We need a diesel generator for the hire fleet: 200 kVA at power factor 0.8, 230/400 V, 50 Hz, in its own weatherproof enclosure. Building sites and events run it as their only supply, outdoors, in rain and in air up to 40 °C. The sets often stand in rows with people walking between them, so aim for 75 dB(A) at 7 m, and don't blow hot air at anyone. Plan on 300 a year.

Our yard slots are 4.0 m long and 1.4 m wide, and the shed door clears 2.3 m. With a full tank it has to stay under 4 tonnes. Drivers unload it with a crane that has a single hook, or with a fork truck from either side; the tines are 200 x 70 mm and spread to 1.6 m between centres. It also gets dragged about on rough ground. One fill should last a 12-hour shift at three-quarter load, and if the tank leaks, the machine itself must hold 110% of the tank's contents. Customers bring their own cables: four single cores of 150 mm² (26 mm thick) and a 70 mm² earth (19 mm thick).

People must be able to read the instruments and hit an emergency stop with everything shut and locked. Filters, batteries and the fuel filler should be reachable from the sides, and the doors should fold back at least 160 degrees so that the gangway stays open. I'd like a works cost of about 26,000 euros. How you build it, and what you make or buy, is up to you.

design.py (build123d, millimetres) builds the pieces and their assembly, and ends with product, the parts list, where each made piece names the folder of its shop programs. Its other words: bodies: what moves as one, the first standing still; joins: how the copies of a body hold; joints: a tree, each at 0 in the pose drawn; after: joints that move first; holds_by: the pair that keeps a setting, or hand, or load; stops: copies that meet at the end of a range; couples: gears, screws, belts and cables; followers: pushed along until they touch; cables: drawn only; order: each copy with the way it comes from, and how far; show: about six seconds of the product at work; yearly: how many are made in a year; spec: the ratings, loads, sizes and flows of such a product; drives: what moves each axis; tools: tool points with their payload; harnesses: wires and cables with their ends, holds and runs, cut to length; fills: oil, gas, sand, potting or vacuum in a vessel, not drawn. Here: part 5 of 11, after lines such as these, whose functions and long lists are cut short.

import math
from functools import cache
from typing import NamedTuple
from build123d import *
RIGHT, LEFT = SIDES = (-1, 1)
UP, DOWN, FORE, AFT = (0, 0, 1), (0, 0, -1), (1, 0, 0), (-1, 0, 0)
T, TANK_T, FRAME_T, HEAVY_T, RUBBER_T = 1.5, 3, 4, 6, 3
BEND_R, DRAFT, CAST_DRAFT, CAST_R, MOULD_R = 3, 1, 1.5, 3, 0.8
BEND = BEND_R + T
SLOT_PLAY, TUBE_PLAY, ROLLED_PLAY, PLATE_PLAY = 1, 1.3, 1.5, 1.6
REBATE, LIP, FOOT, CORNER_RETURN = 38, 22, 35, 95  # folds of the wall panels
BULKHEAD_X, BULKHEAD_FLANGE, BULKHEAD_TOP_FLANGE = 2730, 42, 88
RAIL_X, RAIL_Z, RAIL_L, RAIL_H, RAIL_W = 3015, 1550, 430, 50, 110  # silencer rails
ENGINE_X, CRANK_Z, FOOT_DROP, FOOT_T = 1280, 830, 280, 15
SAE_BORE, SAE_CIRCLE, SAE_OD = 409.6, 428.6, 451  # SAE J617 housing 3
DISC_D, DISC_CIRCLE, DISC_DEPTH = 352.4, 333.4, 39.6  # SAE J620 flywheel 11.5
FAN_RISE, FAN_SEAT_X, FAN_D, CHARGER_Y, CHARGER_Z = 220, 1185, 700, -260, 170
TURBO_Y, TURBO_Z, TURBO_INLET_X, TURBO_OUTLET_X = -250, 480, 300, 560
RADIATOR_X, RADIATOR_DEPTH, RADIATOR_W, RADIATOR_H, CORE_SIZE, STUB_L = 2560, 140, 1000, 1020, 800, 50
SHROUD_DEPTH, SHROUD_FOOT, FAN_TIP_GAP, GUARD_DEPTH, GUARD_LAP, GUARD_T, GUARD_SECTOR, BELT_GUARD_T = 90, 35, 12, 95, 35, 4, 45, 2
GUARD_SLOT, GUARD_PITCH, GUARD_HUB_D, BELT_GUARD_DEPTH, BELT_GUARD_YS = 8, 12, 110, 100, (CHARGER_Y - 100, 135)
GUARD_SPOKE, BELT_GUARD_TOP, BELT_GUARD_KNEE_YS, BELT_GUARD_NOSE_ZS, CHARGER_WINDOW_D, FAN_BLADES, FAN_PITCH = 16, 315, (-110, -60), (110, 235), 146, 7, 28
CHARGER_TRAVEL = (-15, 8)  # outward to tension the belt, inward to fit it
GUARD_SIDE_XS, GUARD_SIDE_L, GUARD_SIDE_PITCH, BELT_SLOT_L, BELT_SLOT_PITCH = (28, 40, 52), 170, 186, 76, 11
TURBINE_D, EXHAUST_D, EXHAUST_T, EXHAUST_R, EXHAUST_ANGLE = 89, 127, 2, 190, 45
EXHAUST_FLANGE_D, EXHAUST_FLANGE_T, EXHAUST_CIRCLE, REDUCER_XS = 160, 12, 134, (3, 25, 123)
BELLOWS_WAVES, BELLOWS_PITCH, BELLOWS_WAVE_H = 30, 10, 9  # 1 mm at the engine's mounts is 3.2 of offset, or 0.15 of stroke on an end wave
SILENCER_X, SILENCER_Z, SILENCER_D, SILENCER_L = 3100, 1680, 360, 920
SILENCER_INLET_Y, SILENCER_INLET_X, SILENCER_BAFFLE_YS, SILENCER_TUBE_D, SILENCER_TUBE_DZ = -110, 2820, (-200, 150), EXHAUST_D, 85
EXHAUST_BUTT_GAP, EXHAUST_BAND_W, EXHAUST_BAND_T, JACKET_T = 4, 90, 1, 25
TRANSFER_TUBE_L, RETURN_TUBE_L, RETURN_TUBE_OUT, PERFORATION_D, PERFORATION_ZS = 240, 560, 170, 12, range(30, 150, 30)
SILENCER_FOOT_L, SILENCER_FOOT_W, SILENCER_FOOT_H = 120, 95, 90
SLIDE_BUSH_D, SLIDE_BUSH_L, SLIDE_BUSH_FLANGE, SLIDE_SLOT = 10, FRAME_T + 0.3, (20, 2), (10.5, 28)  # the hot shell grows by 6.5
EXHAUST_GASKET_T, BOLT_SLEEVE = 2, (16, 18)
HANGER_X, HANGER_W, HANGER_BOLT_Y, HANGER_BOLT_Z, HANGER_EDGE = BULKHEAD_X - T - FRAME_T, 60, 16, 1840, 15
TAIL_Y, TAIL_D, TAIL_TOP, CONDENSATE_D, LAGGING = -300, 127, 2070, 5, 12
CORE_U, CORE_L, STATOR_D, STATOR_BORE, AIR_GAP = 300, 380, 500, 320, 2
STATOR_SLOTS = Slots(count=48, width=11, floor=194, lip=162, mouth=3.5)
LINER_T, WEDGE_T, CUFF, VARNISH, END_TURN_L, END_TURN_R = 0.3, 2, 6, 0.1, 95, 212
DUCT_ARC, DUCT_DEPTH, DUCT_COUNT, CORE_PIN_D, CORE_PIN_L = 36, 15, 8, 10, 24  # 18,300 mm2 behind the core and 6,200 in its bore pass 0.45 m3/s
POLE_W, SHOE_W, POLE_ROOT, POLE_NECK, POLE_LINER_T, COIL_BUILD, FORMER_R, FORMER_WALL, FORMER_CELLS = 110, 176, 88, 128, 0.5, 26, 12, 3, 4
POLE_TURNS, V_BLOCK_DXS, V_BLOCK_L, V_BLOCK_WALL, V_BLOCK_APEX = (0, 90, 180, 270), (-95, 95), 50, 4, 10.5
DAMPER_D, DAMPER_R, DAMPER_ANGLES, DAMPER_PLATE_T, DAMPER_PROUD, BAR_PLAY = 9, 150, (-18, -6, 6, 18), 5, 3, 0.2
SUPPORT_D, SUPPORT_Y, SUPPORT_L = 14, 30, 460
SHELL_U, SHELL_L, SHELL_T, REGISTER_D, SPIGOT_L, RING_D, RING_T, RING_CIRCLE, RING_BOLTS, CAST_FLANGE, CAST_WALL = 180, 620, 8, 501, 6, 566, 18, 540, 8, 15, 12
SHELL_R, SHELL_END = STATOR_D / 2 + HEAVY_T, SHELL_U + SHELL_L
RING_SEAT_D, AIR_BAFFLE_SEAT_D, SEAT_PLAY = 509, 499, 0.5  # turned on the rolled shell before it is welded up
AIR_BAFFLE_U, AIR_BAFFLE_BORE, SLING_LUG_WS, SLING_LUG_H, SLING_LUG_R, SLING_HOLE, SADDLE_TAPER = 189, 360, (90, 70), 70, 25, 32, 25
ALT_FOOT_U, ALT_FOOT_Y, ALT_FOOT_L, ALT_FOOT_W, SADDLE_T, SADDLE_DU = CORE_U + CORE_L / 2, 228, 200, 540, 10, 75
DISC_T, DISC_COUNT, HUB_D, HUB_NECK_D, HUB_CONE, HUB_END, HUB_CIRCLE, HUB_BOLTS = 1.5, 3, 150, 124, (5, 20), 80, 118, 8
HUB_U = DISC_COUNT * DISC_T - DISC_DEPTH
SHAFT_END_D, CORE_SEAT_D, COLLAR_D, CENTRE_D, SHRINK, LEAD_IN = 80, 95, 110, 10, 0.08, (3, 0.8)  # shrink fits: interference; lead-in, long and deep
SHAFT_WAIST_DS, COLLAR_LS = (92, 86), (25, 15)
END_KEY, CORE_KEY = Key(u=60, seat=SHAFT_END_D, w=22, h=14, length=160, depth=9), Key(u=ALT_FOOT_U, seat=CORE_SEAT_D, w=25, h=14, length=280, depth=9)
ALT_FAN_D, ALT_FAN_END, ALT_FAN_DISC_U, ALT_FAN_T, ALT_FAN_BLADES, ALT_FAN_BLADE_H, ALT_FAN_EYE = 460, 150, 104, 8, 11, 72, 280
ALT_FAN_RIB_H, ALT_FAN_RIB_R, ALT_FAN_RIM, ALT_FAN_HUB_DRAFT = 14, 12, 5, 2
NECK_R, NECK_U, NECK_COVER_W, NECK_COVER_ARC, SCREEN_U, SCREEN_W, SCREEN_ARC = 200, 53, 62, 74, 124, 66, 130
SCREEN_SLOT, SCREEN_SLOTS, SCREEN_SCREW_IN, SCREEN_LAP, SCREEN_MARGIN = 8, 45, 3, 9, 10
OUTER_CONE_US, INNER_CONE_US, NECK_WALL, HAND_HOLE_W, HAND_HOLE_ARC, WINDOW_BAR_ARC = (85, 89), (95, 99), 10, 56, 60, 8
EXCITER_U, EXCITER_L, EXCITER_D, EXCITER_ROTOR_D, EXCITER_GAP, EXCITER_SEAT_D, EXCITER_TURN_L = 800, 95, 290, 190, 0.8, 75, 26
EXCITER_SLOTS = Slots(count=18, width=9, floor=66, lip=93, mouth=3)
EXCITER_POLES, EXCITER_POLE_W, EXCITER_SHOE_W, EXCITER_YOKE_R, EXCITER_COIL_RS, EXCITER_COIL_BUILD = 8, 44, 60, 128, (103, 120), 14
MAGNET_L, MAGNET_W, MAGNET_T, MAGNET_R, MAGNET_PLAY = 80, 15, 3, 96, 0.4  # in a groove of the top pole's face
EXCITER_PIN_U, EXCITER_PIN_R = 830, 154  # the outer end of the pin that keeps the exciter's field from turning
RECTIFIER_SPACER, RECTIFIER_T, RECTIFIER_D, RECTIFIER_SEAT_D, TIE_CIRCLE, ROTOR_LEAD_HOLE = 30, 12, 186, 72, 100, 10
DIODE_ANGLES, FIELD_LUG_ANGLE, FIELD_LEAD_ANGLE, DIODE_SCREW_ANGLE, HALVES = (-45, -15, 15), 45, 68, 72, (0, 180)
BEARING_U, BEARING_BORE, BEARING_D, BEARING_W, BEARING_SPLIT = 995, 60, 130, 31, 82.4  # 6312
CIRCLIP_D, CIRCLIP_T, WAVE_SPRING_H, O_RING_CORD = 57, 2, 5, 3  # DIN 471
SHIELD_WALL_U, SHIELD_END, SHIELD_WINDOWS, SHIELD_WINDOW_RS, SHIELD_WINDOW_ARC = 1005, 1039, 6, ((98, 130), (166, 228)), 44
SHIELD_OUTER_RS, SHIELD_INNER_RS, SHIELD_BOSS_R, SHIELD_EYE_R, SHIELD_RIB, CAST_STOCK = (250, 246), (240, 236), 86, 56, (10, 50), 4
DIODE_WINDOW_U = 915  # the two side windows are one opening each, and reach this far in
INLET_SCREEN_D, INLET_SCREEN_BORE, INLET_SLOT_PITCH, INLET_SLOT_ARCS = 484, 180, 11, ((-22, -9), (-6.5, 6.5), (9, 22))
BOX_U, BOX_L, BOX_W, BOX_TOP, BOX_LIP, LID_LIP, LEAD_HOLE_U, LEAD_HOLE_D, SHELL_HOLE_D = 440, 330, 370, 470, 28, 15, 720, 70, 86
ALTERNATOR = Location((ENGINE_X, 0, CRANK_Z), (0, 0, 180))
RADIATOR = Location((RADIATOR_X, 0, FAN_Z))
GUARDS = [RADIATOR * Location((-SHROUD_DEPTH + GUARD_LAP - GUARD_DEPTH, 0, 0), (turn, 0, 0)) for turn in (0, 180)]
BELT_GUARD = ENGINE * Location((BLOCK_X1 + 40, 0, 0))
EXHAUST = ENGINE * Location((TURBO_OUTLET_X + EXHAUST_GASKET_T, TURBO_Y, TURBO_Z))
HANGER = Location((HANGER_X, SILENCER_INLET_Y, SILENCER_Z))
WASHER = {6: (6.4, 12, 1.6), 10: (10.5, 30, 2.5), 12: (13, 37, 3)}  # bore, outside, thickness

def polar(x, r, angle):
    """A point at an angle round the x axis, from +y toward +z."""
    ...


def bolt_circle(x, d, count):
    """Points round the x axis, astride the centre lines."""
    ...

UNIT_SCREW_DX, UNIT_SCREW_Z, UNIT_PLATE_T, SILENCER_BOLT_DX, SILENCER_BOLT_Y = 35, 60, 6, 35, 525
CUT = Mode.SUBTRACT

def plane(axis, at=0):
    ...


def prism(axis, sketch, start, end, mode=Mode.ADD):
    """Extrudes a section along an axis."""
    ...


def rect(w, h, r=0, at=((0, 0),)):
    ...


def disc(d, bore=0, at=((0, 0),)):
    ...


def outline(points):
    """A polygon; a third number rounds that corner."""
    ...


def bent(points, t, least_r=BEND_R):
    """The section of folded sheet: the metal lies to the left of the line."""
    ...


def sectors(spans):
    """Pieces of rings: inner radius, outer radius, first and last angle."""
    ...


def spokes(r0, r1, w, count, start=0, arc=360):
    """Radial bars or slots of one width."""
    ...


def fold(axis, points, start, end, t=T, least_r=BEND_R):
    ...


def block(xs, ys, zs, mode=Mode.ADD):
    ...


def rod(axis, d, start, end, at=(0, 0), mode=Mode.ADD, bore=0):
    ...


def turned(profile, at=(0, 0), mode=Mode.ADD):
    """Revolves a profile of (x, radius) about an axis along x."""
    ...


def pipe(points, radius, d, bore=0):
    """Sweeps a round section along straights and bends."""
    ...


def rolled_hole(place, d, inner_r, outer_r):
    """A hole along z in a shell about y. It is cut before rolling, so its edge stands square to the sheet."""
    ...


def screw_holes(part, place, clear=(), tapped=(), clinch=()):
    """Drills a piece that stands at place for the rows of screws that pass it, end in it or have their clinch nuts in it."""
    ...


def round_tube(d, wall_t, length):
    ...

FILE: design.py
def make_fan_shroud():
    a, x = CORE_SIZE / 2, -SHROUD_DEPTH
    with BuildPart() as part:
        fold("Z", [(-T, a + SHROUD_FOOT), (-T, a), (x, a), (x, -a), (-T, -a), (-T, -a - SHROUD_FOOT)], BEND - a, a - BEND)
        fold("Y", [(0, a), (x, a), (x, -a), (0, -a)], BEND - a, a - BEND)
        rod("X", FAN_D + 2 * FAN_TIP_GAP, x, x + T, mode=CUT)
        screw_holes(part, RADIATOR, clear=["shroud"], clinch=["guard"])
    return part.part


def make_fan_guard():
    """One of two halves, which close round the fan's hub and come off sideways when the belt is changed."""
    a, bend, slots = CORE_SIZE / 2 + GUARD_T, 2 * GUARD_T, []
    for r in range(GUARD_HUB_D // 2 + 12, FAN_D // 2 + 30, GUARD_PITCH):
        spoke = math.degrees(GUARD_SPOKE / r)
        slots += [(r, r + GUARD_SLOT, max(start + spoke / 2, 90 + spoke), min(start + GUARD_SECTOR - spoke / 2, 270 - spoke)) for start in range(90, 270, GUARD_SECTOR)]
    with BuildPart() as part:
        fold("Y", [(GUARD_DEPTH, a), (0, a), (0, -a), (GUARD_DEPTH, -a)], bend - a, -1, GUARD_T)
        fold("Z", [(0, LIP - a), (0, -a), (GUARD_DEPTH, -a)], bend - a, a - bend, GUARD_T)
        rod("X", GUARD_HUB_D, 0, GUARD_T, mode=CUT)
        screw_holes(part, GUARDS[0], clear=["guard"])
        prism("X", sectors(slots), -GUARD_T, 2 * GUARD_T, CUT)
        sides = [(x, p.position.X) for x in GUARD_SIDE_XS for p in GridLocations(GUARD_SIDE_PITCH, 0, 4, 1)]
        for axis in "YZ":
            prism(axis, rect(GUARD_SLOT, GUARD_SIDE_L, at=sides), -a, a, CUT)
    return part.part


def belt_guard(rim):
    """Half of a tray round the belt, bolted to the timing case and slotted for the shafts. The fan's guard closes its front; the fan draws through its walls."""
    t, (taut, slack) = BELT_GUARD_T, CHARGER_TRAVEL
    with BuildPart() as part:
        prism("X", outline(rim), 0, t)
        for a, b in zip(rim, rim[1:]):
            edge = Vector(0, *a) - Vector(0, *b)
            start = Plane(Vector(0, *b), Vector(FORE).cross(edge), edge).offset(t)
            extrude(start * bent([(-t, 0), (BEND_R + 2 * t, 0), (BEND_R + 2 * t, BELT_GUARD_DEPTH)], t), edge.length - 2 * t, dir=edge.normalized())
            middle = Plane(start.from_local_coords((BEND_R, BELT_GUARD_DEPTH / 2 + t, edge.length / 2 - t)), edge, start.x_dir)
            vents = GridLocations(BELT_SLOT_PITCH, 0, int(edge.length / BELT_SLOT_PITCH) - 1, 1).local_locations
            extrude(middle * rect(GUARD_SLOT, BELT_SLOT_L, at=[(p.position.X, 0) for p in vents]), 2 * t, mode=CUT)
        with BuildSketch(Plane.YZ), Locations((CHARGER_Y + (taut + slack) / 2, CHARGER_Z)):
            SlotCenterToCenter(slack - taut, CHARGER_WINDOW_D)
        extrude(amount=t, mode=CUT)
        prism("X", rect(GUARD_HUB_D, FAN_RISE + GUARD_HUB_D, 50, [(0, FAN_RISE / 2)]), 0, t, CUT)
        screw_holes(part, BELT_GUARD, clear=["belt guard"])
    return part.part


def make_upper_belt_guard():
    right, left = BELT_GUARD_YS
    return belt_guard([(left, CHARGER_Z + 0.5), (left, BELT_GUARD_TOP), (BELT_GUARD_KNEE_YS[1], BELT_GUARD_TOP), (right, BELT_GUARD_NOSE_ZS[1]),
                       (right, CHARGER_Z + 0.5)])


def make_lower_belt_guard():
    right, left = BELT_GUARD_YS
    return belt_guard([(right, CHARGER_Z - 0.5), (right, BELT_GUARD_NOSE_ZS[0]), (BELT_GUARD_KNEE_YS[0], -left), (left, -left), (left, CHARGER_Z - 0.5)])


# Exhaust

# The down pipe is one weldment: flange, reducer and an elbow shake with the engine; the bellows climbs to a second elbow and the fixed pipe
EXHAUST_RISE = Vector(0, SILENCER_INLET_Y - TURBO_Y, SILENCER_Z - CRANK_Z - TURBO_Z)
EXHAUST_CLIMB = EXHAUST_RISE + Vector(FORE) * EXHAUST_RISE.length / math.tan(math.radians(EXHAUST_ANGLE))
ELBOW_LEG = EXHAUST_R * math.tan(math.radians(EXHAUST_ANGLE / 2))
EXHAUST_CORNERS = [Vector(REDUCER_XS[2] + ELBOW_LEG, 0, 0) + EXHAUST_CLIMB * k for k in (0, 1)]
ELBOWS = [EXHAUST * Plane(corner + (i * ELBOW_LEG, 0, 0), (-i, 0, 0), EXHAUST_RISE * -i).location for corner, i in zip(EXHAUST_CORNERS, SIDES)]
BELLOWS = EXHAUST * Plane(EXHAUST_CORNERS[0] + EXHAUST_CLIMB / 2, EXHAUST_CLIMB, EXHAUST_CLIMB.cross(Vector(FORE))).location
BELLOWS_L = round(EXHAUST_CLIMB.length - 2 * ELBOW_LEG)
EXHAUST_PIPE_L = round(SILENCER_INLET_X - EXHAUST_BUTT_GAP - ELBOWS[1].position.X)


def make_exhaust_bellows():
    r, half, waves_half = EXHAUST_D / 2, BELLOWS_L / 2, BELLOWS_WAVES * BELLOWS_PITCH // 2
    waves = [(x + dx, r + dr) for x in range(-waves_half, waves_half, BELLOWS_PITCH) for dx, dr in ((1, 0), (3, BELLOWS_WAVE_H), (7, BELLOWS_WAVE_H), (9, 0))]
    with BuildPart() as part:
        turned([(-half, r - EXHAUST_T), (-half, r), *waves, (half, r), (half, r - EXHAUST_T)])
    return part.part


def make_exhaust_gasket():
    with BuildPart() as part:
        rod("X", EXHAUST_FLANGE_D, -EXHAUST_GASKET_T, 0, bore=TURBINE_D)
        screw_holes(part, EXHAUST, clear=["turbine"])
    return part.part


def make_exhaust_flange():
    with BuildPart() as part:
        rod("X", EXHAUST_FLANGE_D, 0, EXHAUST_FLANGE_T)
        rod("X", TURBINE_D + TUBE_PLAY, 0, EXHAUST_FLANGE_T, (0, TUBE_PLAY / 2), CUT)
        screw_holes(part, EXHAUST, clear=["turbine"])
    return part.part


def make_exhaust_reducer():
    outside = list(zip(REDUCER_XS, (TURBINE_D / 2, TURBINE_D / 2, EXHAUST_D / 2)))
    with BuildPart() as part:
        turned(outside + [(x, r - EXHAUST_T) for x, r in outside[::-1]])
    return part.part


def make_exhaust_elbow():
    with BuildPart() as part:
        revolve(plane("X") * disc(EXHAUST_D, EXHAUST_D - 2 * EXHAUST_T), Axis((0, 0, EXHAUST_R), (0, -1, 0)), EXHAUST_ANGLE)
    return part.part


def make_exhaust_pipe():
    return round_tube(EXHAUST_D, EXHAUST_T, EXHAUST_PIPE_L)


def make_exhaust_hanger():
    """Hangs the fixed pipe on the bulkhead, and flexes as the pipe grows."""
    with BuildPart() as part:
        block((0, FRAME_T), (-HANGER_W / 2, HANGER_W / 2), (0, HANGER_BOLT_Z + HANGER_EDGE - HANGER.position.Z))
        rod("X", EXHAUST_D, 0, FRAME_T, mode=CUT)
        screw_holes(part, HANGER, tapped=["hanger"])
    return part.part


def make_exhaust_lagging():
    """Wound tight on the pipes, and loosely over the bellows."""
    first, last = (REDUCER_XS[2] - 1, 0, 0), EXHAUST_RISE + (BULKHEAD_X + 30 - EXHAUST.position.X, 0, 0)
    over, crest, half = EXHAUST.inverse() * BELLOWS * Plane.YZ.location, EXHAUST_D + 2 * BELLOWS_WAVE_H, BELLOWS_WAVES * BELLOWS_PITCH / 2
    with BuildPart() as part:
        pipe([first, *EXHAUST_CORNERS, last], EXHAUST_R, EXHAUST_D + 2 * LAGGING, EXHAUST_D)
        extrude(over * disc(crest + 2 * LAGGING, crest), half + LAGGING, both=True)
        extrude(over * disc(crest), half, both=True, mode=CUT)
        add(EXHAUST.inverse() * HANGER * make_exhaust_hanger(), mode=CUT)
    return part.part


SILENCER_BORE, STUB_REACH = SILENCER_D - 2 * EXHAUST_T, SILENCER_D / 2 - 20
SHELL_HOLES = [(SILENCER_INLET_Y + TUBE_PLAY / 2, 180, EXHAUST_D + TUBE_PLAY), (TAIL_Y + TUBE_PLAY / 2, 270, TAIL_D + TUBE_PLAY)]  # y, angle from the seam, diameter
INLET_L, TAIL_L = SILENCER_X - STUB_REACH - SILENCER_INLET_X, TAIL_TOP - SILENCER_Z - STUB_REACH


def make_silencer_shell():
    with BuildPart() as part:
        rod("Y", SILENCER_D, TANK_T - SILENCER_L / 2, SILENCER_L / 2 - TANK_T, bore=SILENCER_BORE)
        for y, turn, d in SHELL_HOLES:
            rolled_hole(Location((0, y, 0), (0, 90 + turn, 0)), d, SILENCER_BORE / 2, SILENCER_D / 2)
        rod("Z", CONDENSATE_D, -SILENCER_D, 0, (0, TAIL_Y), CUT)
    return part.part


def make_silencer_end():
    with BuildPart() as part:
        rod("Y", SILENCER_D + 8, 0, TANK_T)
    return part.part


def silencer_baffle(tubes):
    with BuildPart() as part:
        rod("Y", SILENCER_BORE - ROLLED_PLAY, -TANK_T / 2, TANK_T / 2, (0, -ROLLED_PLAY / 2))
        prism("Y", disc(SILENCER_TUBE_D + TUBE_PLAY, at=[(x, z + TUBE_PLAY / 2) for x, z in tubes]), -TANK_T, TANK_T, CUT)
    return part.part


def make_silencer_outlet_baffle():
    return silencer_baffle([(0, -SILENCER_TUBE_DZ)])


def make_silencer_turning_baffle():
    return silencer_baffle([(0, s * SILENCER_TUBE_DZ) for s in SIDES])


def make_silencer_transfer_tube():
    """Leads from the inlet chamber to the turning chamber."""
    return round_tube(SILENCER_TUBE_D, EXHAUST_T, TRANSFER_TUBE_L)


def make_silencer_return_tube():
    """Perforated in the turning chamber; leads back through both baffles to the outlet chamber."""
    with BuildPart() as part:
        add(round_tube(SILENCER_TUBE_D, EXHAUST_T, RETURN_TUBE_L))
        for axis in "XY":
            prism(axis, disc(PERFORATION_D, at=[(0, z) for z in PERFORATION_ZS]), -SILENCER_TUBE_D, SILENCER_TUBE_D, CUT)
    return part.part


def make_silencer_inlet():
    return round_tube(EXHAUST_D, EXHAUST_T, INLET_L)


def make_exhaust_clamp():
    """A wide band that two bolts stretch round the butted ends of pipe and inlet; it takes up what the two tubes differ by."""
    half = EXHAUST_BAND_W / 2
    with BuildPart() as part:
        rod("X", EXHAUST_D + 2 * EXHAUST_BAND_T, -half, half)
        block((-half, half), (-12, 12), (0, EXHAUST_D / 2 + 22))
        prism("Y", disc(16, at=[(i * half / 2, EXHAUST_D / 2 + 12) for i in SIDES]), -20, 20)
        rod("X", EXHAUST_D, -half, half, mode=CUT)
    return part.part


def make_silencer_jacket():
    """A quilt that is laced round the shell and its ends. Its face stays under 100 C, so the foam round it stays near the air's 65 C."""
    r, y, rim = SILENCER_D / 2, SILENCER_L / 2, SILENCER_D / 2 + 4
    with BuildPart() as part:
        rod("Y", SILENCER_D + 2 * JACKET_T, -y - JACKET_T, y + JACKET_T)
        fillet(part.edges().filter_by(GeomType.CIRCLE), JACKET_T - 5)
        rod("Y", SILENCER_D, -y, y, mode=CUT)
        for s in SIDES:  # for the rims of the ends, and the feet
            rod("Y", 2 * rim, s * (y - TANK_T), s * y, mode=CUT)
            block((-SILENCER_FOOT_L / 2, SILENCER_FOOT_L / 2), (s * y, s * (y + FRAME_T)), (RAIL_Z - SILENCER_Z, RAIL_Z - SILENCER_Z + SILENCER_FOOT_H), CUT)
            block((-SILENCER_FOOT_L / 2, SILENCER_FOOT_L / 2), (s * y, s * (y + JACKET_T)), (RAIL_Z - SILENCER_Z, RAIL_Z - SILENCER_Z + 2 * FRAME_T), CUT)
        rod("X", EXHAUST_D, -2 * r, 0, (SILENCER_INLET_Y, 0), CUT)
        rod("Z", TAIL_D, 0, 2 * r, (0, TAIL_Y), CUT)
        rod("Z", 4 * CONDENSATE_D, -2 * r, 0, (0, TAIL_Y), CUT)
    return part.part


def make_tail_pipe():
    return round_tube(TAIL_D, EXHAUST_T, TAIL_L)


def make_silencer_foot():
    with BuildPart() as part:
        fold("X", [(-SILENCER_FOOT_W, 0), (0, 0), (0, SILENCER_FOOT_H)], -SILENCER_FOOT_L / 2, SILENCER_FOOT_L / 2, FRAME_T)
        screw_holes(part, Location((SILENCER_X, -SILENCER_L / 2, RAIL_Z)), clear=["silencer"])
    return part.part


def make_silencer_sliding_foot():
    """Slides under the flanges of two bushes as the shell grows."""
    with BuildPart() as part:
        add(make_silencer_foot())
        with BuildSketch(), Locations([(i * SILENCER_BOLT_DX, SILENCER_L / 2 - SILENCER_BOLT_Y) for i in SIDES]):
            SlotOverall(*SLIDE_SLOT[::-1], rotation=90)
        extrude(amount=FRAME_T, mode=CUT)
    return part.part


def make_slide_bush():
    across, t = SLIDE_BUSH_FLANGE
    with BuildPart() as part:
        rod("Z", SLIDE_BUSH_D, -t - SLIDE_BUSH_L, 0, bore=WASHER[6][0])
        rod("Z", across, -t, 0, bore=WASHER[6][0])
    return part.part


# Alternator: four poles, brushless, one bearing. x runs back from the flywheel housing's face

CORE_END, EXCITER_END = CORE_U + CORE_L, EXCITER_U + EXCITER_L
SPIGOT_R, BEARING_END = REGISTER_D / 2 - 0.05, BEARING_U + BEARING_W
COIL_Y, COIL_ROOT, COIL_NECK = POLE_W / 2 + POLE_LINER_T + COIL_BUILD, POLE_ROOT + POLE_LINER_T, POLE_NECK - POLE_LINER_T
POLE_L = CORE_L + 2 * DAMPER_PLATE_T
DAMPER_ATS = [polar(0, DAMPER_R, turn + a)[1:] for turn in POLE_TURNS for a in DAMPER_ANGLES]
SUPPORT_ATS = [tuple(Vector(COIL_NECK + FORMER_WALL + SUPPORT_D / 2, s * SUPPORT_Y).rotate(Axis.Z, turn))[:2] for turn in POLE_TURNS for s in SIDES]


def slotted_core(outside, bore, length, slots):
    """A stack of laminations whose slots open toward the air gap."""
    with BuildPart() as part:
        with BuildSketch(Plane.YZ):
            add(disc(outside, bore))
            add(spokes(*sorted((slots.floor, slots.lip)), slots.width, slots.count), mode=CUT)
            add(spokes(slots.lip - 4, slots.lip + 4, slots.mouth, slots.count), mode=CUT)
        extrude(amount=length)
    return part.part


def slot_liner(slots, length):
    """Aramid paper, folded to the slot and standing out at both ends."""
    w = math.copysign(slots.width / 2, slots.lip - slots.floor)
    with BuildPart() as part:
        fold("X", [(slots.lip, w), (slots.floor, w), (slots.floor, -w), (slots.lip, -w)], -CUFF, length + CUFF, LINER_T, LINER_T)
    return part.part


def slot_wedge(slots, length):
    """Closes the slot under the lips of the teeth."""
    with BuildPart() as part:
        block((-CUFF, length + CUFF), (slots.lip, slots.above(slots.lip, -WEDGE_T)), (LINER_T - slots.width / 2, slots.width / 2 - LINER_T))
    return part.part


def slot_winding(slots, length, overhang, end_r):
    """The room that a winding fills: its lined slots and the end turns on both sides."""
    floor, top, straight = slots.above(slots.floor, LINER_T + VARNISH), slots.above(slots.lip, -WEDGE_T), CUFF + 1
    rim = slots.above(top, -VARNISH)
    with BuildPart() as part:
        for a, b in ((-straight, -overhang), (length + straight, length + overhang)):
            turned([(a, rim), (b, rim, overhang / 5), (b, end_r, overhang / 5), (a, end_r)])
        prism("X", spokes(*sorted((floor, top)), slots.width - 2 * (LINER_T + VARNISH), slots.count), -straight, length + straight)
    return part.part


def stator_stack(outside=STATOR_D + SHRINK):
    with BuildPart() as part:
        add(slotted_core(outside, STATOR_BORE, CORE_L, STATOR_SLOTS))
        middles = [(k + 0.5) * 360 / DUCT_COUNT for k in range(DUCT_COUNT)]  # air ducts along the back, between the lands that bear on the shell
        prism("X", sectors([(STATOR_D / 2 - DUCT_DEPTH, STATOR_D, a - DUCT_ARC / 2, a + DUCT_ARC / 2) for a in middles]), 0, CORE_L, CUT)
    return part.part


def core_pin_holes(x):
    for s in SIDES:
        rod("Y", CORE_PIN_D, s * (SHELL_R - CORE_PIN_L - 1), s * (SHELL_R + 1), (x, 0), CUT)


def make_stator_core():
    with BuildPart() as part:
        add(stator_stack())
        core_pin_holes(CORE_L / 2)
    return part.part


def make_core_pin():
    with BuildPart() as part:
        add(round_tube(CORE_PIN_D, 2, CORE_PIN_L))
        chamfer(part.edges().filter_by(GeomType.CIRCLE).group_by(SortBy.RADIUS)[-1], 1)
        block((0, CORE_PIN_D), (-0.5, 0.5), (0, CORE_PIN_L), CUT)
    return part.part


def make_stator_slot_liner():
    return slot_liner(STATOR_SLOTS, CORE_L)


def make_stator_slot_wedge():
    return slot_wedge(STATOR_SLOTS, CORE_L)


def make_stator_winding():
    """Three phases in star, two layers, 2/3 pitch: 12 conductors a slot, 4 paths; with them a thin auxiliary winding of 60 V for the regulator."""
    return slot_winding(STATOR_SLOTS, CORE_L, END_TURN_L, END_TURN_R)


def shell_bores():
    """The register at the drive end; and the core's seat, from its shoulder to the register at the rear. Points are (x, radius)."""
    register, seat = REGISTER_D / 2, STATOR_D / 2
    return ([(0, register), (SPIGOT_L + 2, register)],
            [(CORE_U - SHELL_U, seat), (CORE_END - SHELL_U, seat), (CORE_END - SHELL_U + LEAD_IN[0], register), (SHELL_L, register)])


def make_stator_shell():
    """As finished. The frame is welded and stress-relieved first; then the core's seat, the registers and the rings' faces are turned in one setting."""
    with BuildPart() as part:
        rod("X", 2 * SHELL_R, 0, SHELL_L, bore=2 * (SHELL_R - SHELL_T))
        rolled_hole(Location((LEAD_HOLE_U - SHELL_U, 0, 0), (0, 0, 90)), SHELL_HOLE_D, SHELL_R - SHELL_T, SHELL_R)
        for x in (0, SHELL_L - RING_T):
            rod("X", RING_D, x, x + RING_T, mode=CUT, bore=RING_SEAT_D)
        rod("X", AIR_BAFFLE_SEAT_D, 0, AIR_BAFFLE_U + TANK_T - SHELL_U, mode=CUT)
        for bore in shell_bores():
            turned([(bore[0][0], 0), *bore, (bore[-1][0], 0)], mode=CUT)
        core_pin_holes(ALT_FOOT_U - SHELL_U)
    return part.part


def make_air_baffle():
    """Leads the air from the end turns into the eye of the fan."""
    with BuildPart() as part:
        rod("X", AIR_BAFFLE_SEAT_D - SEAT_PLAY, 0, TANK_T, bore=AIR_BAFFLE_BORE)
    return part.part


def make_stator_ring():
    with BuildPart() as part:
        rod("X", RING_D, 0, RING_T, bore=RING_SEAT_D + SEAT_PLAY)
        prism("X", disc(10, at=[p[1:] for p in bolt_circle(0, RING_CIRCLE, RING_BOLTS)]), 0, RING_T, CUT)
    return part.part


def make_stator_saddle():
    y, z = ALT_FOOT_W / 2 - SADDLE_T, FOOT_T - FOOT_DROP
    with BuildPart() as part:
        prism("X", outline([(-y, z), (y, z), (y - SADDLE_TAPER, z / 2), (SADDLE_TAPER - y, z / 2)]), -SADDLE_T / 2, SADDLE_T / 2)
        rod("X", 2 * SHELL_R, -SADDLE_T, SADDLE_T, mode=CUT)
    return part.part


ALT_FOOT = ALTERNATOR * Location((ALT_FOOT_U, 0, -FOOT_DROP))


def make_stator_foot():
    with BuildPart() as part:
        prism("Z", rect(ALT_FOOT_L, ALT_FOOT_W, 10), 0, FOOT_T)
        screw_holes(part, ALT_FOOT, clear=["mount top"])
    return part.part


def make_stator_lug():
    """One on each ring, for a spreader bar: the alternator's centre of mass lies midway between them."""
    r = RING_D / 2
    half = [(SLING_LUG_WS[0] / 2, r - 10, 0), (SLING_LUG_WS[1] / 2, r + SLING_LUG_H, SLING_LUG_R)]
    with BuildPart() as part:
        prism("X", outline(half + [(-y, z, corner) for y, z, corner in half[::-1]]), -FOOT_T / 2, FOOT_T / 2)
        rod("X", RING_D, -FOOT_T, FOOT_T, mode=CUT)
        rod("X", SLING_HOLE, -FOOT_T, FOOT_T, (0, r + SLING_LUG_H / 2), CUT)
    return part.part


ADAPTOR_FLANGE, ADAPTOR_NOSE, NECK_BORE_R, FAN_ROOM_R = SHELL_U - CAST_FLANGE, -5, NECK_R - NECK_WALL, SHELL_R - CAST_WALL
ADAPTOR_INSIDE = [(u, r, 2 * CAST_R) for u, r in zip(INNER_CONE_US, (NECK_BORE_R, FAN_ROOM_R))]


def adaptor_outside():
    spigot, end = SAE_BORE / 2 - 0.05, SHELL_U + SPIGOT_L
    return [(ADAPTOR_NOSE, spigot - 1), (ADAPTOR_NOSE + 1, spigot), (0, spigot), (0, SAE_OD / 2), (CAST_FLANGE, SAE_OD / 2), (CAST_FLANGE, NECK_R, CAST_R),
            *zip(OUTER_CONE_US, (NECK_R, SHELL_R)), (ADAPTOR_FLANGE, SHELL_R, CAST_R), (ADAPTOR_FLANGE, RING_D / 2), (SHELL_U, RING_D / 2),
            (SHELL_U, SPIGOT_R), (end - 1, SPIGOT_R), (end, SPIGOT_R - 1)]


def adaptor_windows():
    """Cored openings on each side: two for the cooling air, and one of 56 x 200 that takes a hand or a ratchet to the coupling bolts."""
    air, bar, hand = SCREEN_ARC / 2 - SCREEN_LAP, WINDOW_BAR_ARC / 2, HAND_HOLE_ARC / 2
    with BuildPart() as part:
        prism("X", sectors([(FAN_ROOM_R - 5, SHELL_R + 10, half + a, half + b) for half in HALVES for a, b in ((-air, -bar), (bar, air))]),
              SCREEN_U - SCREEN_W / 2 + SCREEN_LAP, SCREEN_U + SCREEN_W / 2 - SCREEN_LAP)
        prism("X", sectors([(NECK_BORE_R - 5, NECK_R + 10, half - hand, half + hand) for half in HALVES]), NECK_U - HAND_HOLE_W / 2, NECK_U + HAND_HOLE_W / 2)
        fillet(part.edges().filter_by(GeomType.LINE).filter_by(Plane.YZ), 2 * CAST_R)
    return part.part


def make_adaptor():
    """Joins the stator to the flywheel housing."""
    with BuildPart() as part:
        turned([(ADAPTOR_NOSE, NECK_BORE_R), *adaptor_outside(), (SHELL_U + SPIGOT_L, FAN_ROOM_R), *ADAPTOR_INSIDE[::-1]])
        add(adaptor_windows(), mode=CUT)
        screw_holes(part, ALTERNATOR, clear=["housing", "adaptor"], tapped=["screen", "neck cover"])
    return part.part


SCREEN_SLOT_ARC, SCREEN_SLOT_L = SCREEN_ARC - 2 * SCREEN_MARGIN, SCREEN_W - 2 * SCREEN_MARGIN


def make_outlet_screen():
    with BuildPart() as part:
        prism("X", sectors([(SHELL_R, SHELL_R + T, -SCREEN_ARC / 2, SCREEN_ARC / 2)]), -SCREEN_W / 2, SCREEN_W / 2)
        screw_holes(part, ALTERNATOR * Location((SCREEN_U, 0, 0)), clear=["screen"])
        prism("X", spokes(SHELL_R - 2, SHELL_R + 3, SCREEN_SLOT, SCREEN_SLOTS, -SCREEN_SLOT_ARC / 2, SCREEN_SLOT_ARC), -SCREEN_SLOT_L / 2, SCREEN_SLOT_L / 2, CUT)
    return part.part


def make_coupling_cover():
    with BuildPart() as part:
        prism("X", sectors([(NECK_R, NECK_R + T, -NECK_COVER_ARC / 2, NECK_COVER_ARC / 2)]), -NECK_COVER_W / 2, NECK_COVER_W / 2)
        screw_holes(part, ALTERNATOR * Location((NECK_U, 0, 0)), clear=["neck cover"])
    return part.part


SHIELD_NOSE, SHIELD_FLANGE, SHIELD_FLOOR, SHIELD_SHOULDER = SHELL_END - SPIGOT_L, SHELL_END + CAST_FLANGE, SHIELD_WALL_U - CAST_WALL, BEARING_END + WAVE_SPRING_H


def shield_window(x, radii, angle, grow=0):
    half = (SHIELD_WINDOW_ARC + grow) / 2
    face = sectors([(radii[0] - grow, radii[1] + grow, angle - half, angle + half)]).face()
    return plane("X", x) * face.fillet_2d(2 * CAST_R, face.vertices())


def diode_way(radii, angle):
    """The gap in the exciter's ring behind a side window, through which hand and spanner reach the rectifier once the inlet screen is off."""
    with BuildPart() as part:
        extrude(shield_window(SHIELD_FLOOR, radii, angle, 0.6), SHIELD_FLOOR - DIODE_WINDOW_U, dir=AFT)
        fillet(part.edges().group_by(Axis.X)[0], CAST_R + 1)
    return part.part


def end_shield_skin():
    front, back, rim = SHIELD_NOSE - CAST_STOCK, SHIELD_FLANGE + CAST_STOCK, RING_D / 2 + CAST_STOCK
    return [(front, SHIELD_INNER_RS[0]), (front, rim + 1), (back, rim), (back, SHIELD_OUTER_RS[0], CAST_R + 1), (SHIELD_WALL_U, SHIELD_OUTER_RS[1], CAST_R),
            (SHIELD_WALL_U, SHIELD_BOSS_R + 1, CAST_R - 1), (SHIELD_END + CAST_STOCK, SHIELD_BOSS_R)]


def end_shield_casting():
    """As it leaves the sand: parted at its front face, with draft and with stock on what is turned."""
    seat, mouth, eye = EXCITER_D / 2 - CAST_STOCK, EXCITER_U - CAST_STOCK - LEAD_IN[0], SHIELD_EYE_R - CAST_STOCK
    (rib_t, rib_h), ring, lean, r = SHIELD_RIB, seat + 1, 4, CAST_R + 1
    with BuildPart() as part:
        turned([*end_shield_skin(), (SHIELD_END + CAST_STOCK, eye - 1.5), (SHIELD_FLOOR, eye), (SHIELD_FLOOR, ring - lean, r), (mouth, ring), (mouth, ring + CAST_WALL),
                (SHIELD_FLOOR, ring + CAST_WALL + lean, r), (SHIELD_FLOOR, SHIELD_INNER_RS[1], r)])
        ribs = spokes(ring + CAST_WALL / 2, SHIELD_INNER_RS[0] + 2, rib_t, SHIELD_WINDOWS, 180 / SHIELD_WINDOWS)
        extrude(-plane("X", SHIELD_FLOOR) * ribs, rib_h, taper=CAST_DRAFT)
        fillet(part.edges(Select.NEW), CAST_R)
        whole = (SHIELD_WINDOW_RS[0][0], SHIELD_WINDOW_RS[1][1])
        for angle in range(0, 360, 360 // SHIELD_WINDOWS):
            for radii in [whole] if angle in HALVES else SHIELD_WINDOW_RS:
                loft([shield_window(SHIELD_FLOOR, radii, angle, 0.6), shield_window(SHIELD_WALL_U, radii, angle)], ruled=True, mode=CUT)
        add([diode_way(whole, angle) for angle in HALVES], mode=CUT)
    return part.part


def end_shield_cuts():
    """What the lathe takes away, as closed profiles: the spigot and flange, the exciter's seat, the bearing's seat, the O-ring's groove."""
    seat, bore, out, mouth, groove = EXCITER_D / 2, BEARING_D / 2, 2 * CAST_STOCK, EXCITER_U - LEAD_IN[0], BEARING_U + BEARING_W / 2
    nose, land = SHIELD_INNER_RS[1] - 1, SHELL_R + 1
    return [[(SHIELD_NOSE - out, nose), (SHIELD_NOSE, nose), (SHIELD_NOSE, SPIGOT_R - 1), (SHIELD_NOSE + 1, SPIGOT_R), (SHELL_END, SPIGOT_R), (SHELL_END, RING_D / 2),
             (SHIELD_FLANGE, RING_D / 2), (SHIELD_FLANGE, land), (SHIELD_FLANGE + out, land),
             (SHIELD_FLANGE + out, RING_D / 2 + out), (SHIELD_NOSE - out, RING_D / 2 + out)],
            [(mouth - out, 0), (mouth - out, seat + 20), (mouth, seat + 20), (mouth, seat + LEAD_IN[1]), (EXCITER_U, seat), (EXCITER_END, seat), (EXCITER_END, 0)],
            [(SHIELD_FLOOR - 1, 0), (SHIELD_FLOOR - 1, bore + LEAD_IN[1]), (BEARING_U, bore), (SHIELD_SHOULDER, bore), (SHIELD_SHOULDER, SHIELD_EYE_R),
             (SHIELD_END, SHIELD_EYE_R), (SHIELD_END, 100), (SHIELD_END + out, 100), (SHIELD_END + out, 0)],
            [(groove - 2, bore - 1), (groove - 2, bore + 0.8 * O_RING_CORD), (groove + 2, bore + 0.8 * O_RING_CORD), (groove + 2, bore - 1)]]

def make_end_shield():
    """Carries the bearing and the exciter's field; the cooling air enters by its windows."""
    with BuildPart() as part:
        add(end_shield_casting())
        for profile in end_shield_cuts():
            turned(profile, mode=CUT)
        rod("Z", CORE_PIN_D, -RING_D / 2, 0, (EXCITER_PIN_U, 0), CUT)  # for the exciter's pin; in the outer wall it drains the shield
        screw_holes(part, ALTERNATOR, clear=["end shield"], tapped=["inlet screen", "bearing cap"])
    return part.part


def make_inlet_screen():
    rings = [(r, r + SCREEN_SLOT) for r0, r1 in SHIELD_WINDOW_RS for r in range(r0, r1 - SCREEN_SLOT + 1, INLET_SLOT_PITCH)]
    slots = [(*ring, window + a, window + b) for ring in rings for window in range(0, 360, 360 // SHIELD_WINDOWS) for a, b in INLET_SLOT_ARCS]
    with BuildPart() as part:
        rod("X", INLET_SCREEN_D, 0, T, bore=INLET_SCREEN_BORE)
        screw_holes(part, ALTERNATOR * Location((SHIELD_WALL_U, 0, 0)), clear=["inlet screen"])
        prism("X", sectors(slots), 0, T, CUT)
    return part.part


def make_bearing_cap():
    with BuildPart() as part:
        rod("X", 2 * SHIELD_BOSS_R, 0, TANK_T)
        screw_holes(part, ALTERNATOR * Location((SHIELD_END, 0, 0)), clear=["bearing cap"])
    return part.part


def bearing_ring(outside, bore):
    with BuildPart() as part:
        rod("Z", outside, 0, BEARING_W, bore=bore)
    return part.part


def make_bearing_o_ring():
    """Keeps the outer ring from creeping in its sliding seat."""
    with BuildPart() as part:
        Torus((BEARING_D + O_RING_CORD) / 2, O_RING_CORD / 2)
    return part.part


def make_wave_spring():
    """Four waves, as fitted between the bearing's outer ring and the shoulder behind it."""
    inner, outer, t = 57, 64.9, 0.8
    with BuildPart() as part:
        for turn in POLE_TURNS:
            loft([Rotation(0, 0, turn + a) * Plane.XZ.location * rect(outer - inner, t, at=[((inner + outer) / 2, z)])
                  for a in range(0, 91, 9) for z in [t / 2 + (WAVE_SPRING_H - t) * math.sin(math.radians(2 * a)) ** 2]])
    return part.part


def make_circlip():
    with BuildPart() as part:
        rod("Z", CIRCLIP_D + 9, 0, CIRCLIP_T, (-1.3, 0))
        prism("Z", rect(10, 20, 3, [(CIRCLIP_D / 2 + 2.4, 0)]), 0, CIRCLIP_T)
        rod("Z", CIRCLIP_D, 0, CIRCLIP_T, mode=CUT)
        block((0, CIRCLIP_D), (-3, 3), (0, CIRCLIP_T), CUT)
        prism("Z", disc(2.5, at=[(CIRCLIP_D / 2 + 3.5, s * 6.5) for s in SIDES]), 0, CIRCLIP_T, CUT)
    return part.part


def key_outline(key):
    with BuildSketch() as sketch:
        SlotOverall(key.length, key.w)
    return sketch.sketch


SHAFT_NOSE, SHAFT_TAIL = -DISC_DEPTH - LEAD_IN[0], BEARING_END + 10
# Ground seats: the free end, the shoulder, the diameter; the bearing's is k5
SHAFT_SEATS = [(-DISC_DEPTH, ALT_FAN_END, SHAFT_END_D + SHRINK), (CORE_END, CORE_U, CORE_SEAT_D + SHRINK), (EXCITER_END, EXCITER_U, EXCITER_SEAT_D + SHRINK),
               (SHAFT_TAIL - LEAD_IN[0], BEARING_U, BEARING_BORE + 0.012)]


def shaft_profile(stock=0):
    """From nose to tail; each seat has a lead-in, and a relief at its shoulder."""
    def seat(end, shoulder, d):
        r, i = d / 2, math.copysign(1, shoulder - end)
        return [(end - i * LEAD_IN[0], r - LEAD_IN[1]), (end + i * stock * LEAD_IN[0] / LEAD_IN[1], r + stock), (shoulder - i * (4 + 4 * stock), r + stock),
                (shoulder - i * 2.4, r - 0.4), (shoulder - i * 0.4, r - 0.4), (shoulder, r)][::int(i)]

    drive, core, exciter, bearing = (seat(*s) for s in SHAFT_SEATS)
    groove = [(BEARING_END + x, r) for x, r in ((0, bearing[-2][1]), (0, CIRCLIP_D / 2), (CIRCLIP_T + 0.15, CIRCLIP_D / 2), (CIRCLIP_T + 0.15, bearing[-2][1]))]
    (front, rear), (cone, land) = (d / 2 for d in SHAFT_WAIST_DS), COLLAR_LS
    return [*drive, (ALT_FAN_END, front), (CORE_U - land - cone, front), (CORE_U - land, COLLAR_D / 2), (CORE_U, COLLAR_D / 2),
            *core, (CORE_END + 10, rear), (EXCITER_U, rear), *exciter, (EXCITER_END + 5, RECTIFIER_SEAT_D / 2), (BEARING_U, RECTIFIER_SEAT_D / 2),
            *bearing[:-2], *groove, *bearing[-2:]]


def centre_hole(end):
    """DIN 332 A, for grinding and balancing between centres."""
    i = -math.copysign(1, end)
    return [(end, CENTRE_D / 2), (end + i * (CENTRE_D / 2 - 2) * math.sqrt(3), 2), (end + i * CENTRE_D, 2), (end + i * CENTRE_D, 0)]


def make_rotor_shaft():
    with BuildPart() as part:
        turned([*centre_hole(SHAFT_NOSE)[::-1], *shaft_profile(), *centre_hole(SHAFT_TAIL)])
        for key in (END_KEY, CORE_KEY):
            prism("Z", Location((key.u, 0)) * key_outline(key), key.floor, key.seat, CUT)
    return part.part


def parallel_key(key):
    with BuildPart() as part:
        prism("Z", key_outline(key), 0, key.h)
    return part.part


def keyway(key, x0, x1, play=0):
    block((x0, x1), (-(key.w + play) / 2, (key.w + play) / 2), (0, key.roof), CUT)


def make_coupling_hub():
    bore = SHAFT_END_D / 2
    with BuildPart() as part:
        turned([(HUB_U, bore), (HUB_U, HUB_D / 2 - 1), (HUB_U + 1, HUB_D / 2), (HUB_CONE[0], HUB_D / 2), (HUB_CONE[1], HUB_NECK_D / 2), (HUB_END - 1, HUB_NECK_D / 2),
                (HUB_END, HUB_NECK_D / 2 - 1), (HUB_END, bore + 1), (HUB_END - 1, bore)])
        keyway(END_KEY, HUB_U, HUB_END)
        screw_holes(part, ALTERNATOR, tapped=["hub"])
    return part.part


DISC_PLAY = 0.08


def coupling_disc(stock=0):
    with BuildPart() as part:
        rod("X", DISC_D - DISC_PLAY + 2 * stock, 0, DISC_T, bore=SHAFT_END_D + SHRINK + DISC_PLAY - 2 * stock)
        screw_holes(part, ALTERNATOR * Location((-DISC_DEPTH, 0, 0)), clear=["hub", "flywheel"])
    return part.part


def make_coupling_disc():
    return coupling_disc()


def make_pressure_plate():
    """Spreads the pull of the hub's bolts over the discs."""
    with BuildPart() as part:
        rod("X", HUB_D - 2, -FRAME_T, 0, bore=SHAFT_END_D + 4)
        screw_holes(part, ALTERNATOR * Location((-DISC_DEPTH, 0, 0)), clear=["hub"])
    return part.part


ALT_FAN_L, ALT_FAN_DISC_X = ALT_FAN_END - HUB_END, ALT_FAN_DISC_U - HUB_END


def fan_casting(stock=0):
    """Radial blades on a disc, each running on to the hub as a rib; parted at the disc's plain face."""
    front, hub, rim, slope = ALT_FAN_DISC_X, HUB_NECK_D / 2, ALT_FAN_D / 2, math.tan(math.radians(ALT_FAN_HUB_DRAFT))
    back, eye = front + ALT_FAN_T, ALT_FAN_EYE / 2
    rib, tip = back + ALT_FAN_RIB_H, back + ALT_FAN_BLADE_H
    with BuildPart() as part:
        turned([(-stock, 0), (-stock, hub - (front + stock) * slope), (front, hub, ALT_FAN_T), (front, rim), (back, rim - 0.5),
                (back, hub, ALT_FAN_T), (ALT_FAN_L + stock, hub - (ALT_FAN_L + stock - back) * slope), (ALT_FAN_L + stock, 0)])
        with BuildPart():
            blades = spokes(hub - ALT_FAN_RIM, rim - ALT_FAN_RIM, ALT_FAN_T + 1, ALT_FAN_BLADES, 180 / ALT_FAN_BLADES)
            extrude(plane("X", back) * blades, ALT_FAN_BLADE_H, taper=CAST_DRAFT)
            turned([(rib, 0), (rib, eye, ALT_FAN_RIB_R), (tip, eye + (tip - rib) * slope), (tip, 0)], mode=CUT)
        fillet(part.edges(Select.NEW) + part.edges().filter_by(GeomType.LINE).filter_by_position(Axis.X, back - 0.1, back + 0.1), CAST_R)
    return part.part


def make_alternator_fan():
    bore = SHAFT_END_D / 2
    with BuildPart() as part:
        add(fan_casting())
        turned([(0, 0), (0, bore), (ALT_FAN_L - 1, bore), (ALT_FAN_L, bore + 1), (ALT_FAN_L, 0)], mode=CUT)
        keyway(END_KEY, 0, ALT_FAN_L)
    return part.part


def pole_cross(bore, support_play=BAR_PLAY):
    """The outline of the four poles, with the holes for the damper bars and the coil supports."""
    r = STATOR_BORE / 2 - AIR_GAP
    with BuildSketch() as sketch:
        RectangleRounded(2 * POLE_ROOT, 2 * POLE_ROOT, 20)
        add(spokes(0, POLE_NECK, POLE_W, len(POLE_TURNS)))
        add(spokes(POLE_NECK, r + 1, SHOE_W, len(POLE_TURNS)))
        Circle(r, mode=Mode.INTERSECT)
        Circle(bore / 2, mode=CUT)
        add(disc(DAMPER_D + BAR_PLAY, at=DAMPER_ATS), mode=CUT)
        add(disc(SUPPORT_D + support_play, at=SUPPORT_ATS), mode=CUT)
    return sketch.sketch


def rotor_stack(bore=CORE_SEAT_D):
    with BuildPart() as part:
        prism("X", pole_cross(bore), 0, CORE_L)
        keyway(CORE_KEY, 0, CORE_L, 0.1)
    return part.part


def make_rotor_core():
    return rotor_stack()


def make_damper_plate():
    """An end lamination of aluminium, which closes the damper cage."""
    with BuildPart() as part:
        prism("X", pole_cross(COLLAR_D + 4, 3 * BAR_PLAY), 0, DAMPER_PLATE_T)
    return part.part


def rotor_bar(d, length):
    with BuildPart() as part:
        rod("X", d, -length / 2, length / 2)
    return part.part


def make_damper_bar():
    return rotor_bar(DAMPER_D, POLE_L + 2 * DAMPER_PROUD)


def make_coil_support_bar():
    """Stands out of the pole shoe over the coil's ends, and holds them against their own weight at speed."""
    return rotor_bar(SUPPORT_D, SUPPORT_L)


def make_pole_liner():
    with BuildPart() as part:
        fold("X", [(COIL_Y, POLE_NECK), (POLE_W / 2, POLE_NECK), (POLE_W / 2, POLE_ROOT), (COIL_Y, POLE_ROOT)], -POLE_L / 2, POLE_L / 2, POLE_LINER_T, POLE_LINER_T)
    return part.part


def former_plan(reach, inset=0):
    """The rounded end of a pole, with draft."""
    w, lean = POLE_W / 2 + POLE_LINER_T - inset, (reach - inset) * math.tan(math.radians(DRAFT))
    return outline([(0, -w), (reach - inset, lean - w, FORMER_R - inset), (reach - inset, w - lean, FORMER_R - inset), (0, w)])


def former_pockets():
    pitch, rib = (POLE_W - 1.5 * FORMER_WALL) / FORMER_CELLS, 0.6 * FORMER_WALL
    middles = [(p.position.X, (COIL_ROOT + COIL_NECK) / 2) for p in GridLocations(pitch, 0, FORMER_CELLS, 1)]
    with BuildPart() as part:
        extrude(plane("X") * rect(pitch - rib, COIL_NECK - COIL_ROOT - 1, FORMER_WALL / 2, middles), FORMER_R, taper=DRAFT)
        prism("Z", former_plan(FORMER_R, FORMER_WALL), COIL_ROOT, COIL_NECK, Mode.INTERSECT)
        floors = part.faces().filter_by(lambda face: face.normal_at().X > 0.2).edges()
        fillet([edge for edge in floors if floors.count(edge) == 1], MOULD_R)
    return part.part


def make_coil_former():
    """Leads the strip round the end of a pole, between two flanges."""
    reach = FORMER_R + COIL_BUILD
    lean = reach * math.tan(math.radians(0.6))
    with BuildPart() as part:
        for z in (COIL_ROOT - FORMER_WALL, COIL_NECK):
            prism("Y", outline([(0, z), (reach, z + lean), (reach, z + FORMER_WALL - lean), (0, z + FORMER_WALL)]), -POLE_W, POLE_W)
        prism("Z", former_plan(FORMER_R), COIL_ROOT - 1, COIL_NECK + 1)
        fillet(part.edges().filter_by(lambda edge: edge.is_interior), MOULD_R)
        prism("Z", former_plan(reach), 0, 2 * COIL_NECK, Mode.INTERSECT)
        add(former_pockets(), mode=CUT)
    return part.part


def pole_coil(length, width, end_r, build, r0, r1):
    """The room that a coil fills round its pole, between two distances from the axis."""
    with BuildPart() as part:
        prism("Z", rect(length + 2 * (end_r + build), width + 2 * build, end_r + build), r0, r1)
        prism("Z", rect(length + 2 * end_r, width, end_r), r0, r1, CUT)
        fillet(part.edges().filter_by(Plane.XY), 1)
    return part.part


def make_field_coil():
    return pole_coil(POLE_L, POLE_W + 2 * POLE_LINER_T, FORMER_R, COIL_BUILD, COIL_ROOT, COIL_NECK)


def v_line(inset):
    """The notch between two field coils, from one pole's tip to the next."""
    side, apex = COIL_Y + inset, COIL_Y + V_BLOCK_APEX + inset * math.tan(math.radians(22.5))
    return [(side, POLE_NECK), (side, apex), (apex, side), (POLE_NECK, side)]


def v_block_section():
    """Outline and hollow of the extrusion; its shoulders lie under the pole tips."""
    tip, wall_y = SHOE_W / 2, COIL_Y + POLE_LINER_T + V_BLOCK_WALL
    reach = POLE_NECK + tip - V_BLOCK_WALL * math.sqrt(2) - wall_y
    return ([(*p, 1) for p in (*v_line(POLE_LINER_T), (POLE_NECK, tip), (tip, POLE_NECK))],
            [(*p, 2) for p in ((wall_y, reach), *v_line(POLE_LINER_T + V_BLOCK_WALL)[1:3], (reach, wall_y))])


def make_v_block():
    """Keeps the sides of two field coils from bulging at speed."""
    with BuildPart() as part:
        for profile, mode in zip(v_block_section(), (Mode.ADD, CUT)):
            prism("X", outline(profile), -V_BLOCK_L / 2, V_BLOCK_L / 2, mode)
    return part.part


def make_v_block_liner():
    with BuildPart() as part:
        fold("X", v_line(0), -V_BLOCK_L / 2 - CUFF, V_BLOCK_L / 2 + CUFF, POLE_LINER_T, POLE_LINER_T)
    return part.part


def rotor_lead_holes(angles):
    return disc(ROTOR_LEAD_HOLE, at=[polar(0, TIE_CIRCLE / 2, half + a)[1:] for half in HALVES for a in angles])


def exciter_rotor_stack(bore=EXCITER_SEAT_D):
    with BuildPart() as part:
        add(slotted_core(EXCITER_ROTOR_D, bore, EXCITER_L, EXCITER_SLOTS))
        prism("X", rotor_lead_holes([FIELD_LEAD_ANGLE]), 0, EXCITER_L, CUT)
        screw_holes(part, ALTERNATOR * Location((EXCITER_U, 0, 0)), clear=["rectifier"])
    return part.part


def make_exciter_rotor_core():
    return exciter_rotor_stack()


def make_exciter_slot_liner():
    return slot_liner(EXCITER_SLOTS, EXCITER_L)


def make_exciter_slot_wedge():
    return slot_wedge(EXCITER_SLOTS, EXCITER_L)


def make_exciter_rotor_winding():
    return slot_winding(EXCITER_SLOTS, EXCITER_L, EXCITER_TURN_L, EXCITER_SLOTS.floor)


def exciter_field_stack(outside=EXCITER_D + SHRINK):
    bore, neck = EXCITER_ROTOR_D / 2 + EXCITER_GAP, EXCITER_COIL_RS[0]
    with BuildPart() as part:
        with BuildSketch(Plane.YZ):
            add(disc(outside, 2 * EXCITER_YOKE_R))
            add(spokes(neck, EXCITER_YOKE_R + 1, EXCITER_POLE_W, EXCITER_POLES))
            add(spokes(bore - 10, neck, EXCITER_SHOE_W, EXCITER_POLES))
            Circle(bore, mode=CUT)
            Rectangle(MAGNET_W + MAGNET_PLAY, MAGNET_R + MAGNET_T, align=(Align.CENTER, Align.MIN), mode=CUT)
        extrude(amount=EXCITER_L)
    return part.part


def make_exciter_field_core():
    with BuildPart() as part:
        add(exciter_field_stack())
        rod("Z", CORE_PIN_D, -EXCITER_D, CORE_PIN_L + 1 - EXCITER_PIN_R, (EXCITER_PIN_U - EXCITER_U, 0), CUT)
    return part.part
